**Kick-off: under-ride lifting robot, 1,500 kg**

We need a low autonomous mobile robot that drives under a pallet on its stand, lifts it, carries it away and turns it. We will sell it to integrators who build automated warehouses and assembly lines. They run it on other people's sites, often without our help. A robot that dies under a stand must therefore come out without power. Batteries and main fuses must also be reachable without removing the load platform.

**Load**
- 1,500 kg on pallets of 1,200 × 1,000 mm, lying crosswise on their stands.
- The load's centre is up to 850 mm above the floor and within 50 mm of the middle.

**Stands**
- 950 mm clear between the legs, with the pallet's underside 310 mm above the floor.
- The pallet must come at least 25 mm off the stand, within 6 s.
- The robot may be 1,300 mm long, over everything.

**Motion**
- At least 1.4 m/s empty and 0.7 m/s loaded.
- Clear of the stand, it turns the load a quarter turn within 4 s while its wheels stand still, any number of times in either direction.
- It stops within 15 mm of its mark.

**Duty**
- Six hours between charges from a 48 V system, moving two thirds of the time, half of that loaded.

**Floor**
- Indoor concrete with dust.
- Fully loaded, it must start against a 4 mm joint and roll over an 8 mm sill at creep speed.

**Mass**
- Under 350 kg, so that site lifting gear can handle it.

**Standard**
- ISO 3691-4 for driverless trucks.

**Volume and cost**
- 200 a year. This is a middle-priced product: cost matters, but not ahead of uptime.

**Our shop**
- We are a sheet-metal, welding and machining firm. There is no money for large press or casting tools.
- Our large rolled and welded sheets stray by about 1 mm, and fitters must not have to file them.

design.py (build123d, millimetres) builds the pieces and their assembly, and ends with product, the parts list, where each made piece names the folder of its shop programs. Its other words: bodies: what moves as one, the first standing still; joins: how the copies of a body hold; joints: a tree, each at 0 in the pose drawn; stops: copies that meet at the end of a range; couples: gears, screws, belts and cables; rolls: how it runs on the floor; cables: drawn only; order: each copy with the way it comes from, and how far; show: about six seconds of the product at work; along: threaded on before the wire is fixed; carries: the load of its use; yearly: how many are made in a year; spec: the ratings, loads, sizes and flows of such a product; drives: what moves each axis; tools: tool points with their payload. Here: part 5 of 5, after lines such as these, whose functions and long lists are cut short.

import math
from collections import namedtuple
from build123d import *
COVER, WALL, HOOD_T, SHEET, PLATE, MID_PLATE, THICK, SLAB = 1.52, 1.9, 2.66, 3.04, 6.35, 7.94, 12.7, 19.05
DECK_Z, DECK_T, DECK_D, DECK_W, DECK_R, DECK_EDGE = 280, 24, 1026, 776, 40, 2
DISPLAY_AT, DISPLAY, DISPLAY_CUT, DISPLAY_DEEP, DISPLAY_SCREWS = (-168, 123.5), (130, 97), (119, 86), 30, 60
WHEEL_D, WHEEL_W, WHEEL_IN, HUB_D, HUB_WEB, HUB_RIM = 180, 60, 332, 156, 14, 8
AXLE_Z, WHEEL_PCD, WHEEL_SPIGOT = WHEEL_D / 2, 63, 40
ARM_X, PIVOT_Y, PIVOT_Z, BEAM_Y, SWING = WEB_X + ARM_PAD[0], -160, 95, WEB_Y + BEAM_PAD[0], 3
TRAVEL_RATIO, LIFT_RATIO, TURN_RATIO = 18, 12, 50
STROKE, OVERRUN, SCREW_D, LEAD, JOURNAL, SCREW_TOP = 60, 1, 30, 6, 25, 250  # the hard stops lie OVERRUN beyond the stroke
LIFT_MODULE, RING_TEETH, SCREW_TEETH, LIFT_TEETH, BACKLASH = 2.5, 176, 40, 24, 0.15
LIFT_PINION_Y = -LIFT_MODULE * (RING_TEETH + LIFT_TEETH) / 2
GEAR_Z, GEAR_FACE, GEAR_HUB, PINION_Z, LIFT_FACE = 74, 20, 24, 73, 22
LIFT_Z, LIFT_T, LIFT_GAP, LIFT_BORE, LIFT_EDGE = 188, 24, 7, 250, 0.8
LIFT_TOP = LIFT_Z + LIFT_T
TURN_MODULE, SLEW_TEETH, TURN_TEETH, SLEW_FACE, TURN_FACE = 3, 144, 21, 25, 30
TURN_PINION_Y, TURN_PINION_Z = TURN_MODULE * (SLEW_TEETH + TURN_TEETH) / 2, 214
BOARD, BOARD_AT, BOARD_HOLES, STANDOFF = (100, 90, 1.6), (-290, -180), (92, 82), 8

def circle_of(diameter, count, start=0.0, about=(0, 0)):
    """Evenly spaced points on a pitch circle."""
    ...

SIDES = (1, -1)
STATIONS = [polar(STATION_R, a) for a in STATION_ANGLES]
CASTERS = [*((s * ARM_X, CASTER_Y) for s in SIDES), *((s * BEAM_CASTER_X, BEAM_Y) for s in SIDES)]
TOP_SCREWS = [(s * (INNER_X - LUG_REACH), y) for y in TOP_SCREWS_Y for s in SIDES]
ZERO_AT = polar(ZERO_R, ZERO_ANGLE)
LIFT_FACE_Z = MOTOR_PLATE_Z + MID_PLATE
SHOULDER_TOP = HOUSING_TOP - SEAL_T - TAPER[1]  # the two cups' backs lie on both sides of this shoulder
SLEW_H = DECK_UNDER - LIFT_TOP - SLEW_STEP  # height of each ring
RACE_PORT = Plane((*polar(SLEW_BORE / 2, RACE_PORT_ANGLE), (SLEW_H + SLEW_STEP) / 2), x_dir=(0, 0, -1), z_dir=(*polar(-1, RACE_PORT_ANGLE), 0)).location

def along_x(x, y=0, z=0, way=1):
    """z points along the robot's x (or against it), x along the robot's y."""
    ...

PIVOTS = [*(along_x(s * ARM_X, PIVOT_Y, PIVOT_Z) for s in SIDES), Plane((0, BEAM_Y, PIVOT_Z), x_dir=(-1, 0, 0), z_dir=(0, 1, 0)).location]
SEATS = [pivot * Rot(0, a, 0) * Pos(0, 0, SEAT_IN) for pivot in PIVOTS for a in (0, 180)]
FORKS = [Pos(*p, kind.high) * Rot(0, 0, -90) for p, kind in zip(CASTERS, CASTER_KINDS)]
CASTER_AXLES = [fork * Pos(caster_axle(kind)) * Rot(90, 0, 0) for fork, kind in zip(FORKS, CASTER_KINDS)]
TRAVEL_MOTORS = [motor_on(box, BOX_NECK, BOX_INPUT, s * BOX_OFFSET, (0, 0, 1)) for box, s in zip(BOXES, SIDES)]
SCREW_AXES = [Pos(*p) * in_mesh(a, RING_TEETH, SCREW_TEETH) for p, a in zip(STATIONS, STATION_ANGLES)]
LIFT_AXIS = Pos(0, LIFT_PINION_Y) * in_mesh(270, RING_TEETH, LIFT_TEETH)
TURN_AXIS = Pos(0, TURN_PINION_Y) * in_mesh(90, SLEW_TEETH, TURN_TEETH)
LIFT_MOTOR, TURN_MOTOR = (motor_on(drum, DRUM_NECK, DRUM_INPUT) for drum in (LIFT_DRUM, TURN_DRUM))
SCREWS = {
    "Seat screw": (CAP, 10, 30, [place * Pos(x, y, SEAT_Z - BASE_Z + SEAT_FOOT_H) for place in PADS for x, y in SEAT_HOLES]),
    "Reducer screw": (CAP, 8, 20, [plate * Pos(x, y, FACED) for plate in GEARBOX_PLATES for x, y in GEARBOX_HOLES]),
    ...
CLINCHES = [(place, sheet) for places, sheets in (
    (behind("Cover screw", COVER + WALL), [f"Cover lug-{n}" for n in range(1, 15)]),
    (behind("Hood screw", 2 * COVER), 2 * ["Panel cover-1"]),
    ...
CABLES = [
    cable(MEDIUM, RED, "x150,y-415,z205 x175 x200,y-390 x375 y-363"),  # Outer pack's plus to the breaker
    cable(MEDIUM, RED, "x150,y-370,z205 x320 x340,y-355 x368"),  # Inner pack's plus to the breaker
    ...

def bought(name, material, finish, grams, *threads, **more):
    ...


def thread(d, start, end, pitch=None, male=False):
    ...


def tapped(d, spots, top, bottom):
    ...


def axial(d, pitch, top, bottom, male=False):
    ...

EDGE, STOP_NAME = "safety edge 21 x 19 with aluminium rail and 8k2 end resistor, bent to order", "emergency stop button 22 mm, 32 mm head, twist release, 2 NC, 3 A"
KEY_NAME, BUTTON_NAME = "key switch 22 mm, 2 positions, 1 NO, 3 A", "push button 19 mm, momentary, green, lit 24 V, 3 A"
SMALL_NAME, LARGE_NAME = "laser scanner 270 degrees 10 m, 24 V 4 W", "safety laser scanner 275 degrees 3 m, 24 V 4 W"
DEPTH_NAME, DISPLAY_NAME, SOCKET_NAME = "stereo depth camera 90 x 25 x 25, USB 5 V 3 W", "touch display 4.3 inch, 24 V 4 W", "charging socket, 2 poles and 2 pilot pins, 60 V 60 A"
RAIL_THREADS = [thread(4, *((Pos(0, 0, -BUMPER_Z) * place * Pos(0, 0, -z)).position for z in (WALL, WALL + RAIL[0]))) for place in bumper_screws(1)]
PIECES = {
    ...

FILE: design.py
    "Converter": bought("DC-DC converter 48 V to 24 V 10 A, 240 W, with remote switch input", "aluminium", "aluminium", 340),
    "Controller": bought("fanless vehicle computer with Ethernet, CAN, USB and WLAN, 24 V 20 W", "aluminium", "#33363b paint", 750),
    "Safety controller": bought("safety controller, two channels, with OSSD inputs and speed and direction monitor for two encoders, 24 V 3 W", "PC", "#e8c800 plastic", 210),
    "Standoff": bought("brass board spacer M3, 8 high, with stud", "brass", "brass", 2, axial(3, 0.5, 0, -6, True), axial(3, 0.5, STANDOFF, STANDOFF - 6)),
    "Charging socket": bought(SOCKET_NAME, "PC", "#303032 plastic", 60), "Charging contact": bought(SOCKET_NAME, "copper", "nickel", 4), "Pilot contact": bought(SOCKET_NAME, "brass", "brass", 0.2),
    "Small scanner": bought(SMALL_NAME, "aluminium", "#4a443a paint", 90), "Small scanner optics": bought(SMALL_NAME, "PC", "#4d453c plastic", 40),
    "Large scanner base": bought(LARGE_NAME, "aluminium", "#f2e000 paint", 150), "Large scanner": bought(LARGE_NAME, "aluminium", "#0c0c0c paint", 400), "Large scanner optics": bought(LARGE_NAME, "PC", "#454548 plastic", 120),
    "Depth camera": bought(DEPTH_NAME, "aluminium", "#8b8f7e paint", 66, *tapped(3, circle_of(45, 2), 0, 6)), "Depth camera window": bought(DEPTH_NAME, "glass", "#e1e6c0 plastic", 6),
    "Corner lamp": bought("LED strip in a curved self-adhesive channel, RGB, 24 V 2 W", "PC", "white plastic", 15),
    "Bumper": bought(EDGE, "rubber EPDM", "#2b2b2b rubber", 560), "Bumper rail": bought(EDGE, "aluminium", "aluminium", 320, *RAIL_THREADS),
    "Stop button body": bought(STOP_NAME, "PA6", "#f7a010 plastic", 10, axial(22, 1.5, -0.5, -14, True)), "Stop button bezel": bought(STOP_NAME, "zinc", "chrome", 10),
    "Stop button head": bought(STOP_NAME, "PA6", "#e00000 plastic", 9),
    "Stop button nut": bought(STOP_NAME, "PA6", "grey plastic", 4, axial(22, 1.5, -WALL, -WALL - 6)), "Stop button contacts": bought(STOP_NAME, "PA6", "grey plastic", 28),
    "Key switch body": bought(KEY_NAME, "zinc", "#e4e4e6 paint", 20, axial(22, 1.5, -0.5, -14, True)), "Key switch lock": bought(KEY_NAME, "brass", "#dcdcde paint", 18),
    "Key switch nut": bought(KEY_NAME, "PA6", "grey plastic", 4, axial(22, 1.5, -WALL, -WALL - 6)), "Key switch contacts": bought(KEY_NAME, "PA6", "grey plastic", 22),
    "Push button body": bought(BUTTON_NAME, "stainless steel", "#d8dcd8 paint", 18, axial(19, 1, 0, -16, True)), "Push button cap": bought(BUTTON_NAME, "PC", "#a6eeb0 plastic", 2),
    "Push button nut": bought("hex lock nut M19x1, 22 across flats, 2.5 high", "brass", "nickel", 3, axial(19, 1, 0, 2.5)),
    "Pendant socket": bought("flanged round socket, 8 pins, 24 V 5 A, with sprung cap", "zinc", "#e8e8ea paint", 45),
    "Display": bought(DISPLAY_NAME, "ABS", "#f2f2f2 plastic", 220, *tapped(4, circle_of(DISPLAY_SCREWS, 2), -DISPLAY_DEEP, 9 - DISPLAY_DEEP)), "Display screen": bought(DISPLAY_NAME, "glass", "#dcdedc plastic", 15),
    "Display gasket": bought(DISPLAY_NAME, "foam", "#d8d8d8 rubber", 1),
}
PIECES["Lift plate"]["threads"] = [thread(12, (*ZERO_AT, 0), (*ZERO_AT, LIFT_T), 1)]


def no(name, *numbers):
    return [f"{name}-{n}" for n in numbers]


def lot(name, k, size):
    """The k-th lot (from 1) of a piece's copies."""
    return no(name, *range(size * (k - 1) + 1, size * k + 1))


def every(name):
    return lot(name, 1, len(SCREWS[name][3]))


def each(k, *names):
    return [f"{name}-{k}" for name in names]


def motor(axis, k=1):
    return each(k, *(f"{axis} {part}" for part in ("stator", "brake", "encoder")))


def clinch_nuts(*sheets):
    return [f"Clinch nut-{n}" for n, (_, sheet) in enumerate(CLINCHES, 1) if sheet in sheets]

HAND_NAMES, FOUR = {1: "right", 2: "left"}, (1, 2, 3, 4)
REDUCERS = {1: "Right reducer-1", 2: "Left reducer-1"}
CASTER_ON = {1: "right rocker", 2: "left rocker", 3: "beam", 4: "beam"}
PAD_NAMES, GUARD_LUGS = [*no("Pivot pad", 1, 2), "Beam pad-1"], lot("Foot lug", 4, 4)


def caster_part(k, part):
    """The first two casters are the arms', the other two the beam's."""
    return f"Caster {part}-{k}" if k < 3 else f"Beam caster {part}-{k - 2}"


def caster_screws(k):
    return lot("Caster screw", k, 4) if k < 3 else lot("Beam caster screw", k - 2, 4)


def pivot_parts(k):
    return [*each(k, "Pivot pin", "Pivot boss"), *lot("Pivot circlip", k, 2)]


BODIES = {
    "chassis": ["Base plate-1"],
    **{f"{hand} rocker": [*each(k, "Rocker arm", "Gearbox plate", "Caster plate", "Caster top", "Wheel guard"), *pivot_parts(k), REDUCERS[k], *motor("Travel", k), *caster_screws(k),
                          *lot("Reducer screw", k, 4), *lot("Reducer dowel", k, 2), *lot("Guard screw", k, 2)] for k, hand in HAND_NAMES.items()},
    **{f"{hand} wheel": [*each(k, "Wheel hub", "Tyre", "Travel output"), *lot("Wheel screw", k, 6)] for k, hand in HAND_NAMES.items()},
    **{f"{hand} rotor": each(k, "Travel rotor") for k, hand in HAND_NAMES.items()},
    "beam": ["Caster beam-1", *pivot_parts(3), *no("Beam plate", 1, 2), *no("Beam caster top", 1, 2), *every("Beam caster screw")],
    **{f"fork {k}": [caster_part(k, "fork")] for k in FOUR}, **{f"caster {k}": [caster_part(k, "wheels")] for k in FOUR},
    "lift": [*each(1, "Lift plate", "Limit flag", "Pinion guard", "Ring guard", "Pinion nipple", "Nipple nut", "Turn reducer", "Slewing inner ring", "Camera tray", "Gyro", "Gyro mount"), *motor("Turn"), *lot("Lift nut", 1, 4),
             *lot("Grease nipple", 1, 6), *no("Grease elbow", 1, 3, 4),
             *no("Guide sleeve", 1, 2), *lot("Guide bush", 1, 4), *no("Apron", 1, 2), *GUARD_LUGS, *no("Slewing dowel", 1, 2), "Code camera-2", *lot("Camera screw", 2, 4), "Cable clamp-1", "Proximity switch-3", "Switch nut-5",
             *(c for name in ("Guide screw", "Apron screw", "Clamp screw", "Flag screw", "Nut screw", "Turn motor screw", "Fence screw", "Ring guard screw", "Slewing screw", "Camera tray screw", "Gyro screw") for c in every(name))],
    **{f"screw {k}": [*each(k, "Lift screw", "Screw gear", "Screw key", "Bearing seal", "Lock nut"), *lot("Bearing cone", k, 2)] for k in FOUR},
    "ring gear": [*each(1, "Ring gear", "Ring bearing outer"), *lot("Keeper", 1, 3), *every("Keeper screw")],
    "lift pinion": [*each(1, "Lift pinion", "Lift output", "Pinion key"), *each(1, "End washer", "Washer screw")], "lift rotor": ["Lift rotor-1"],
    "deck": [*each(1, "Deck", "Centre ring", "Slewing outer ring", "Zero flag"), *no("Deck dowel", 1, 2), *every("Deck screw"), *every("Ring screw")],
    "turn pinion": [*each(1, "Turn pinion", "Turn output", "Turn key"), *each(2, "End washer", "Washer screw")], "turn rotor": ["Turn rotor-1"],
}

SOCKET_LUGS, PANEL_LUGS = [*lot("Cover lug", 1, 8), *lot("Foot lug", 1, 6)], [*no("Cover lug", *range(9, 15)), *lot("Foot lug", 2, 6)]
JOINS = [
    # MIG fillets
    *([c, "Base plate-1", "weld"] for c in [*no("Side web", 1, 2), *no("Cross rib", 1, 2), *PAD_NAMES, *each(1, "Battery web", "Switch web", "Spine"), *lot("Tow block", 1, 4)]),
    *([a, b, "weld"] for a in no("Side web", 1, 2) for b in [*each(1, "Battery web", "Switch web"), *no("Cross rib", 1, 2)]),
    *([c, web, "weld"] for c, web in zip(PAD_NAMES, [*no("Side web", 1, 2), "Switch web-1"])), *(["Spine-1", c, "weld"] for c in each(1, "Cross rib", "Switch web")), ["Cable trough-1", "Switch web-1", "weld"],
    *([f"Rocker arm-{k}", c, "weld"] for k in HAND_NAMES for c in each(k, "Gearbox plate", "Caster plate", "Pivot boss")), *(["Caster beam-1", c, "weld"] for c in [*no("Beam plate", 1, 2), "Pivot boss-3"]),
    # TIG, dressed on the outside; the lift guard in stitches of 15 every 80, so that the panel cover stays flat
    *([c, "Socket wall-1", "weld"] for c in SOCKET_LUGS), *([c, "Panel wall-1", "weld"] for c in PANEL_LUGS),
    ["Small hood-1", "Top cover-1", "weld"], ["Lift guard-1", "Panel cover-1", "weld"], *([c, "Ring guard-1", "weld"] for c in ["Pinion guard-1", *GUARD_LUGS]),
    *([*each(k, "Pivot pin", "Pivot boss"), "press"] for k in (1, 2, 3)), *([c, f"Pivot pin-{k}", "snap"] for k in (1, 2, 3) for c in lot("Pivot circlip", k, 2)),
    *([c, REDUCERS[k], "press"] for k in HAND_NAMES for c in lot("Reducer dowel", k, 2)), *([*each(k, "Pivot bush", "Pivot seat"), "press"] for k in range(1, 7)),
    *([*each(k, "Tyre", "Wheel hub"), "press"] for k in HAND_NAMES), *([*each(k, "Guide post", "Guide column"), "press"] for k in (1, 2)),
    *([c, f"Guide sleeve-{k}", "press"] for k in (1, 2) for c in lot("Guide bush", k, 2)),
    # The lower cone of each pair is a push fit, which the lock nut moves to set the play
    *([c, f"Screw housing-{k}", "press"] for k in FOUR for c in lot("Bearing cup", k, 2)), *([c, f"Lift screw-{k}", "press"] for k in FOUR for c in lot("Bearing cone", k, 2)),
    *([*each(k, "Bearing cap", "Screw housing"), "press"] for k in FOUR),
    *([f"Clinch nut-{n}", sheet, "press"] for n, (_, sheet) in enumerate(CLINCHES, 1)), *([c, "Panel wall-1", "press"] for c in no("Pendant nut", 1, 2)), ["Elbow nut-1", "Gear cover-1", "press"], ["Nipple nut-1", "Pinion guard-1", "press"],
    *([c, web, "clamp"] for c, web in zip(lot("Long edge trim", 1, 3), [*no("Side web", 1, 2), "Battery web-1"])),
    *([c, "Slewing inner ring-1", "press"] for c in no("Slewing dowel", 1, 2)), *([c, "Slewing outer ring-1", "press"] for c in no("Deck dowel", 1, 2)),
    # Acrylic foam tape, its thickness left out
    *([c, "Socket wall-1" if k < 3 else "Panel wall-1", "glue"] for k in FOUR for c in each(k, "Corner lens", "Corner lamp")),
]


def hinge(name, on, place, moves=None, **more):
    """A hinge about the z of a place."""
    return {"name": name, "type": "hinge", "on": on, "moves": moves or name, "at": list(place.position), "axis": list(place.z_axis.direction), **more}


ROCKING = {"range": [-SWING, SWING], "holds_by": "load"}  # nothing sets them: a flat floor holds them at 0, and steps and slopes swing them, at most until a toe lands on its pad
# The strokes of buttons, key, breaker, bumpers, hand drives and brake releases, which stay inside their bought units, have no joints
JOINTS = [
    *(joint for k, hand in HAND_NAMES.items() for joint in (
        hinge(f"{hand} rocker", "chassis", PIVOTS[k - 1], **ROCKING),
        hinge(f"{hand} wheel", f"{hand} rocker", along_x(SIDES[k - 1] * (WHEEL_IN + WHEEL_W / 2), 0, AXLE_Z)),
        hinge(f"{hand} rotor", f"{hand} rocker", TRAVEL_MOTORS[k - 1]))),
    hinge("beam", "chassis", PIVOTS[2], **ROCKING),
    *(joint for k in FOUR for joint in (hinge(f"swivel {k}", CASTER_ON[k], FORKS[k - 1], f"fork {k}"), hinge(f"caster {k}", f"fork {k}", CASTER_AXLES[k - 1]))),
    {"name": "lift", "type": "slide", "on": "chassis", "moves": "lift", "at": [0, 0, LIFT_Z], "axis": [0, 0, 1], "range": [-OVERRUN, STROKE + OVERRUN]},
    *(hinge(f"screw {k}", "chassis", Pos(*STATIONS[k - 1], SHOULDER_TOP)) for k in FOUR),
    hinge("ring gear", "chassis", Pos(0, 0, GEAR_Z)), hinge("lift pinion", "chassis", Pos(0, LIFT_PINION_Y, LIFT_FACE_Z)), hinge("lift rotor", "chassis", LIFT_MOTOR),
    hinge("deck", "lift", Pos(0, 0, LIFT_TOP + SLEW_H / 2)), hinge("turn pinion", "lift", Pos(0, TURN_PINION_Y, LIFT_Z)), hinge("turn rotor", "lift", TURN_MOTOR),
]


def geared(follows, drive, ratio, *between, **more):
    return {"follows": follows, "drive": drive, "ratio": ratio, "between": list(between), **more}


COUPLES = [
    *(geared(f"{hand} rotor", f"{hand} wheel", TRAVEL_RATIO, *each(k, "Travel rotor", "Travel output"), unit=True) for k, hand in HAND_NAMES.items()),
    *(geared(f"screw {k}", "lift", -360 / LEAD, *each(k, "Lift screw", "Lift nut"), unit=True) for k in FOUR),
    geared("ring gear", "screw 1", -SCREW_TEETH / RING_TEETH, *each(1, "Ring gear", "Screw gear")),
    *(geared(f"screw {k}", "ring gear", -RING_TEETH / SCREW_TEETH, f"Screw gear-{k}", "Ring gear-1") for k in FOUR[1:]),
    geared("lift pinion", "ring gear", -RING_TEETH / LIFT_TEETH, *each(1, "Lift pinion", "Ring gear")),
    geared("lift rotor", "lift pinion", LIFT_RATIO, *each(1, "Lift rotor", "Lift output"), unit=True),
    geared("turn pinion", "deck", -SLEW_TEETH / TURN_TEETH, *each(1, "Turn pinion", "Slewing outer ring")),
    geared("turn rotor", "turn pinion", TURN_RATIO, *each(1, "Turn rotor", "Turn output"), unit=True),
]

ABOVE, BELOW, RIGHT, LEFT, AHEAD, BEHIND = (0, 0, 1), (0, 0, -1), (1, 0, 0), (-1, 0, 0), (0, 1, 0), (0, -1, 0)


def put(what, way=ABOVE, travel=300):
    return {"put": [what] if isinstance(what, str) else what, "from": list(way), "travel": travel}


def group(name, first, *steps):
    return {"group": name, "steps": [{"put": [first] if isinstance(first, str) else first}, *steps]}


def clinch_steps(*sheets):
    """The clinch nuts of these sheets, each from its own side."""
    ways = {}
    for nut in clinch_nuts(*sheets):
        ways.setdefault(tuple(round(v) for v in CLINCHES[int(nut.split("-")[1]) - 1][0].z_axis.direction), []).append(nut)
    return [put(nuts, way, 10) for way, nuts in ways.items()]


def caster_steps(k):
    _, _, length, places = SCREWS["Caster screw" if k < 3 else "Beam caster screw"]
    screws = zip(caster_screws(k), places[(k - 1) % 2 * 4:])
    return [put([caster_part(k, part) for part in ("top", "fork", "wheels")], BELOW, 170),
            *({"put": [screw], "path": [[0, 0, -length - 1], [math.copysign(60, place.position.X - CASTERS[k - 1][0]), 0, 0], [0, 0, -120]]} for screw, place in screws)]


def pivot_steps(k, way):
    """The pin, and from each side a seat with its bush and a circlip."""
    back = [-v for v in way]
    return [put(f"Pivot pin-{k}", way, 80), put(f"@seat {2 * k - 1}", way, 100), put(f"@seat {2 * k}", back, 100), put(f"Pivot circlip-{2 * k - 1}", way, 10), put(f"Pivot circlip-{2 * k}", back, 10)]


def rocker_steps(k):
    out = (RIGHT, LEFT)[k - 1]
    return [group(f"wheel {k}", f"Wheel hub-{k}", put(f"Tyre-{k}", out, 80)),
            group(f"gearmotor {k}", [REDUCERS[k], *motor("Travel", k), *each(k, "Travel rotor", "Travel output")], put(lot("Reducer dowel", k, 2), ABOVE, 30)),
            group(f"rocker {k}", f"Rocker arm-{k}", put(f"Pivot boss-{k}", RIGHT, 40), put(each(k, "Gearbox plate", "Caster plate"), BELOW, 100), *pivot_steps(k, RIGHT), *caster_steps(k),
                  put(f"@gearmotor {k}", BELOW, 150), put(lot("Reducer screw", k, 4), ABOVE, 60),
                  put(f"@wheel {k}", out, 100), put(lot("Wheel screw", k, 6), out, 80), put(f"Wheel guard-{k}", ABOVE, 80), put(lot("Guard screw", k, 2), ABOVE, 30))]


def station_steps(k):
    upper, lower = no("Bearing cone", 2 * k - 1, 2 * k)
    return [group(f"housing {k}", f"Screw housing-{k}", put([f"Bearing cup-{2 * k - 1}", upper], ABOVE, 40), put([f"Bearing cup-{2 * k}", lower], BELOW, 50)),
            group(f"station {k}", each(k, "Lift screw", "Lift nut"), put(f"Screw key-{k}", SCREW_AXES[k - 1].x_axis.direction, 20), put(f"Screw gear-{k}", BELOW, 90), put(f"Bearing seal-{k}", BELOW, 70),
                  put(f"@housing {k}", BELOW, 70), put(f"Lock nut-{k}", BELOW, 30), put(f"Bearing cap-{k}", BELOW, 20))]


def switch_steps(switch, outer, inner):
    """A switch goes into the web from inside the frame, with a nut on each side."""
    return [group(switch.lower(), switch, put(f"Switch nut-{inner}", BEHIND, 30)), put(f"@{switch.lower()}", BEHIND, 70), put(f"Switch nut-{outer}", AHEAD, 55)]


def wall_steps(k, end):
    """A wall with its lugs, lamps, bumper and stop button."""
    inside, outside = (0, -end, 0), (0, end, 0)
    wall, lugs = (("Socket wall-1", SOCKET_LUGS), ("Panel wall-1", PANEL_LUGS))[k - 1]
    return [put(lugs, inside, 40), *clinch_steps(wall, *lugs),
            *(put(f"Corner {part}-{2 * k - 1 + n}", (way * side, way * end, 0), 40) for n, side in enumerate(SIDES) for part, way in (("lens", 1), ("lamp", -1))),
            put(each(k, "Bumper", "Bumper rail"), outside, 600), *(put(lot("Bumper screw", 3 * k - 2 + n, 2), way, 20) for n, way in enumerate((inside, LEFT, RIGHT))),
            put(each(k, "Stop button body", "Stop button bezel", "Stop button head"), outside, 40), put(f"Stop button nut-{k}", inside, 30), put(f"Stop button contacts-{k}", inside, 30)]


TOP_COVER_SCREWS = lot("Cover screw", 2, len(TOP_SCREWS))

# The side covers and the top cover go on last, and come off for service with the deck down.
# The lift plate goes on over loose nuts and sleeves; the first sleeve, in its close seat, is tightened first.
# The slewing ring takes its four dowels on the press, each ring backed by an anvil, before it goes onto the lift plate.
# Each screw gear is meshed so that the four nuts stand level: a tooth is 0.15 of height.
# Clinch nuts go into their sheets before welding, and weldments are coated whole; here the nuts follow their lugs
ORDER = [
    {"put": ["Base plate-1"]}, put(no("Side web", 1, 2)), put(each(1, "Battery web", "Switch web")), put(no("Cross rib", 1, 2)), put("Spine-1"), put(PAD_NAMES), put(lot("Tow block", 1, 4)), put("Cable trough-1", AHEAD, 60),
    *switch_steps("Proximity switch-1", 1, 3), *switch_steps("Deck-down switch-1", 6, 7),
    *(group(f"seat {n}", f"Pivot seat-{n}", put(f"Pivot bush-{n}", -SEATS[n - 1].z_axis.direction, 30)) for n in range(1, 7)),
    *rocker_steps(1), *rocker_steps(2),
    group("beam", "Caster beam-1", put("Pivot boss-3", AHEAD, 40), put(no("Beam plate", 1, 2), ABOVE, 40), *pivot_steps(3, AHEAD), *caster_steps(3), *caster_steps(4)),
    put("@rocker 1"), put("@rocker 2"), put("@beam"), put(every("Seat screw")),
    put("Pedestal-1"), put(no("Motor pillar", 1, 2)), put(every("Pillar screw"), BELOW, 30),
    *(group(f"guide {k}", f"Guide column-{k}", put(f"Guide post-{k}", ABOVE, 60), put(f"Post screw-{k}", BELOW, 80)) for k in (1, 2)), put("@guide 1"), put("@guide 2"), put(every("Column screw")),
    group("ring gear", "Ring gear-1", put(each(1, "Ring bearing outer", "Ring bearing inner"), BELOW, 30), put(lot("Keeper", 1, 3), BELOW, 20), put(every("Keeper screw"), BELOW, 30)), put("@ring gear"),
    group("floor camera", "Camera plate-1", put("Code camera-1", ABOVE, 40), put(lot("Camera screw", 1, 4), BELOW, 30)), put("@floor camera"), put(every("Pedestal screw")),
    *(step for k in FOUR for step in (*station_steps(k), put(f"@station {k}"))), put(every("Housing screw"), BELOW, 30),
    group("gear cover", "Gear cover-1", *clinch_steps("Gear cover-1"), put("Elbow nut-1", ABOVE, 10), put(no("Grease elbow", 2) + no("Cable clamp", 2), ABOVE, 30), put(every("Lower clamp screw"), ABOVE, 30)),
    put(lot("Spacer", 1, 4)), put("@gear cover"), put(every("Gear cover screw")), *switch_steps("Proximity switch-2", 2, 4), put(lot("Long edge trim", 1, 3)),
    group("lift drive", "Motor plate-1", put([*each(1, "Lift reducer", "Lift output", "Lift rotor"), *motor("Lift")], ABOVE, 60), put(every("Lift motor screw"), BELOW, 50),
          put("Pinion key-1", LIFT_AXIS.x_axis.direction, 20), put("Lift pinion-1", BELOW, 40), put("End washer-1", BELOW, 20), put("Washer screw-1", BELOW, 30)),
    put("@lift drive"), put(every("Motor plate screw")),
    *(group(f"sleeve {k}", f"Guide sleeve-{k}", put(f"Guide bush-{2 * k - 1}", BELOW, 30), put(f"Guide bush-{2 * k}", ABOVE, 40)) for k in (1, 2)), put("@sleeve 1"), put("@sleeve 2"),
    group("lift plate", "Lift plate-1", put(lot("Grease nipple", 1, 6), ABOVE, 40), put(each(1, "Limit flag", "Cable clamp") + no("Grease elbow", 1, 3), BELOW, 40), put(every("Flag screw") + every("Clamp screw"), BELOW, 100),
          put([*each(1, "Turn reducer", "Turn output", "Turn rotor"), *motor("Turn")], BELOW, 130), put(every("Turn motor screw"), ABOVE, 70),
          put("Turn key-1", TURN_AXIS.x_axis.direction, 20), put("Turn pinion-1", ABOVE, 40), put("End washer-2", ABOVE, 20), put("Washer screw-2", ABOVE, 30),
          put("Proximity switch-3", ABOVE, 70), put("Switch nut-5", ABOVE, 50), put("Apron-1", RIGHT, 240), put("Apron-2", LEFT, 240),
          *(put(screw, place.z_axis.direction, 20) for screw, place in zip(every("Apron screw"), SCREWS["Apron screw"][3]))),
    put("@lift plate"), put(every("Guide screw") + every("Nut screw"), ABOVE, 90), put(no("Stop washer", 1, 2), ABOVE, 30), put(every("Stop screw"), ABOVE, 50),
    group("slewing ring", each(1, "Slewing inner ring", "Slewing outer ring"), put(no("Deck dowel", 1, 2), ABOVE, 40), put(no("Slewing dowel", 1, 2), BELOW, 30),
          put("Grease elbow-4", RACE_PORT.z_axis.direction, 20)),
    put("@slewing ring", ABOVE, 80), put(every("Slewing screw"), ABOVE, 80),
    group("ring guard", "Ring guard-1", put("Pinion guard-1", AHEAD, 40), put(GUARD_LUGS, ABOVE, 50), put("Nipple nut-1", BEHIND, 10), put("Pinion nipple-1", AHEAD, 20)),
    put("@ring guard", ABOVE, 80), put(every("Fence screw") + every("Ring guard screw"), ABOVE, 60),
    group("rack camera", "Camera tray-1", put("Code camera-2", BELOW, 40), put(lot("Camera screw", 2, 4), ABOVE, 30), put("Gyro mount-1", ABOVE, 20), put("Gyro-1", ABOVE, 20), put(every("Gyro screw"), BELOW, 60)),
    put("@rack camera", ABOVE, 120), put(every("Camera tray screw"), ABOVE, 80),
    put([*lot("Servo driver", 1, 4), *no("Cable duct", 1, 2), *each(1, "Brake chopper", "Speaker")]), put(every("Driver screw") + every("Duct screw") + every("Speaker screw")),
    group("power tray", "Power tray-1", *clinch_steps("Power tray-1")), group("control tray", "Control tray-1", *clinch_steps("Control tray-1")),
    put("@power tray"), put(lot("Tray screw", 1, 3), RIGHT, 40), put("@control tray"), put(lot("Tray screw", 2, 3), LEFT, 40),
    put([*each(1, "Precharge relay", "Converter", "Controller", "Safety controller"), *no("Distribution block", 1, 2), *no("Contactor", 1, 2), *lot("Standoff", 1, 4)], ABOVE, 100), put(every("Unit screw"), ABOVE, 100),
    put("IO board-1", ABOVE, 100), put(every("Board screw"), ABOVE, 100),
    group("socket stand", "Socket stand-1", *clinch_steps("Socket stand-1"), put(["Charging socket-1", *no("Charging contact", 1, 2), *no("Pilot contact", 1, 2)], AHEAD, 40), put(every("Socket screw"), AHEAD, 40)),
    group("scanner stand", "Scanner stand-1", *clinch_steps("Scanner stand-1"), put(each(1, "Depth camera", "Depth camera window"), AHEAD, 30), put(every("Depth camera screw"), BEHIND, 80)),
    put("@socket stand"), put("@scanner stand", AHEAD, 150), put(every("Stand screw")), put("Charging funnel-1", BEHIND, 60), put(every("Funnel screw"), BEHIND, 60),
    put(each(1, "Small scanner", "Small scanner optics"), ABOVE, 120), put(each(1, "Large scanner base", "Large scanner", "Large scanner optics"), ABOVE, 120), put(every("Scanner screw"), ABOVE, 120),
    put(no("Battery", 1, 2)), put(every("Battery screw")),
    group("socket wall", "Socket wall-1", *wall_steps(1, -1), put("Antenna-1", LEFT, 30), put("Antenna nut-1", RIGHT, 20)),
    group("panel wall", "Panel wall-1", *wall_steps(2, 1),
          put(each(1, "Key switch body", "Key switch lock"), AHEAD, 40), put("Key switch nut-1", BEHIND, 30), put("Key switch contacts-1", BEHIND, 30),
          *(put(each(k, "Push button body", "Push button cap"), AHEAD, 50) for k in FOUR), put(lot("Push button nut", 1, 4), BEHIND, 50),
          put(no("Hand drive", 1, 2), RIGHT, 40), put(no("Hand drive nut", 1, 2), LEFT, 30),
          put(no("Pendant nut", 1, 2), BEHIND, 10), put("Pendant socket-1", AHEAD, 40), put(every("Pendant screw"), AHEAD, 30),
          put(each(1, "Display", "Display screen", "Display gasket"), AHEAD, 60), put("Display clamp-1", BEHIND, 50), put(every("Display screw"), BEHIND, 30)),
    put("@socket wall"), put("@panel wall"), put(every("Foot screw")), put(each(1, "Main breaker", "Service inlet"), RIGHT, 60), put(every("Breaker screw"), RIGHT, 30),
    group("panel cover", "Panel cover-1", put("Lift guard-1", ABOVE, 30), *clinch_steps("Panel cover-1")),
    group("top cover", "Top cover-1", put("Small hood-1", BEHIND, 30)),
    put(no("Ledge", 1, 2), ABOVE, 120), put("@panel cover", ABOVE, 120), put([c for c in every("Cover screw") if c not in TOP_COVER_SCREWS], ABOVE, 120), put("Large hood-1", ABOVE, 120), put(every("Hood screw"), ABOVE, 120),
    group("deck", "Deck-1", put("Zero flag-1", BELOW, 30)), put("@deck", ABOVE, 60), put(every("Deck screw"), ABOVE, 60), put("Centre ring-1", ABOVE, 30), put(every("Ring screw"), ABOVE, 30),
    {"put": ["@top cover"], "path": [[0, 0, 4], [0, -720, 0]]}, put(TOP_COVER_SCREWS, ABOVE, 120),
    *({"put": [f"Side cover-{k}"], "path": [[0, 0, 4], [60 * side, 0, 0]]} for k, side in enumerate(SIDES, 1)),
    put(lot("Side screw", 1, 4), RIGHT, 40), put(lot("Side screw", 2, 4), LEFT, 40),
]

PAYLOAD = 1500
BIG_TORQUE, SMALL_TORQUE, OVERLOAD, MOTOR_RPM = 3.2, 1.27, 3, 3000
WHEEL_TORQUE = BIG_TORQUE * TRAVEL_RATIO * 0.92  # with the losses of each stage
LIFT_FORCE = BIG_TORQUE * LIFT_RATIO * 0.92 * SCREW_TEETH / LIFT_TEETH * 0.95 * 2000 * math.pi / LEAD * 0.38
DECK_TORQUE = SMALL_TORQUE * TURN_RATIO * 0.78 * SLEW_TEETH / TURN_TEETH * 0.97


def drive(joint, axis, k, rated, speed):
    return {"joint": joint, "by": each(k, f"{axis} stator", f"{axis} rotor"), "rated": round(rated), "peak": round(OVERLOAD * rated), "speed": speed, "brake": True}


product = {
    "name": "Under-ride lifting robot, 1500 kg",
    "yearly": 200,
    "pieces": PIECES, "bodies": BODIES, "joins": JOINS, "joints": JOINTS, "couples": COUPLES,
    "stops": [{"joint": "lift", "at": -OVERRUN, "between": each(1, "Guide sleeve", "Guide column")}, {"joint": "lift", "at": STROKE + OVERRUN, "between": each(1, "Guide sleeve", "Stop washer")},
              *({"joint": f"{hand} rocker", "at": s * SWING, "between": each(k, "Rocker arm", "Pivot pad")} for k, hand in HAND_NAMES.items() for s in SIDES),
              *({"joint": "beam", "at": s * SWING, "between": each(1, "Caster beam", "Beam pad")} for s in SIDES)],
    "rolls": {"along": [0, 1, 0], "wheels": [*([f"{hand} wheel", f"Tyre-{k}"] for k, hand in HAND_NAMES.items()), *([f"caster {k}", caster_part(k, "wheels")] for k in FOUR)]},
    "drives": [*(drive(f"{hand} wheel", "Travel", k, WHEEL_TORQUE, 6 * MOTOR_RPM / TRAVEL_RATIO) for k, hand in HAND_NAMES.items()),
               drive("lift", "Lift", 1, LIFT_FORCE, MOTOR_RPM / 60 / LIFT_RATIO * LIFT_TEETH / SCREW_TEETH * LEAD), drive("deck", "Turn", 1, DECK_TORQUE, 45)],
    "tools": [{"on": "Deck-1", "at": [0, 0, DECK_Z], "payload_kg": PAYLOAD}],
    "carries": [{"on": ["Deck-1"], "newtons": round(9.81 * PAYLOAD)}],
    "cables": CABLES,
    "order": ORDER,
    "show": [{"move": {"roll": 600}, "seconds": 1.2}, {"light": True, "seconds": 0.2}, {"move": {"lift": STROKE}, "seconds": 1.4}, {"move": {"deck": 90}, "seconds": 1.4},
             {"move": {"roll": 0}, "seconds": 1.2}, {"move": {"deck": 0}, "seconds": 1}, {"move": {"lift": 0}, "seconds": 1}],
    "spec": {"grams": 260000, "volts": 48, "run_hours": 6},
}
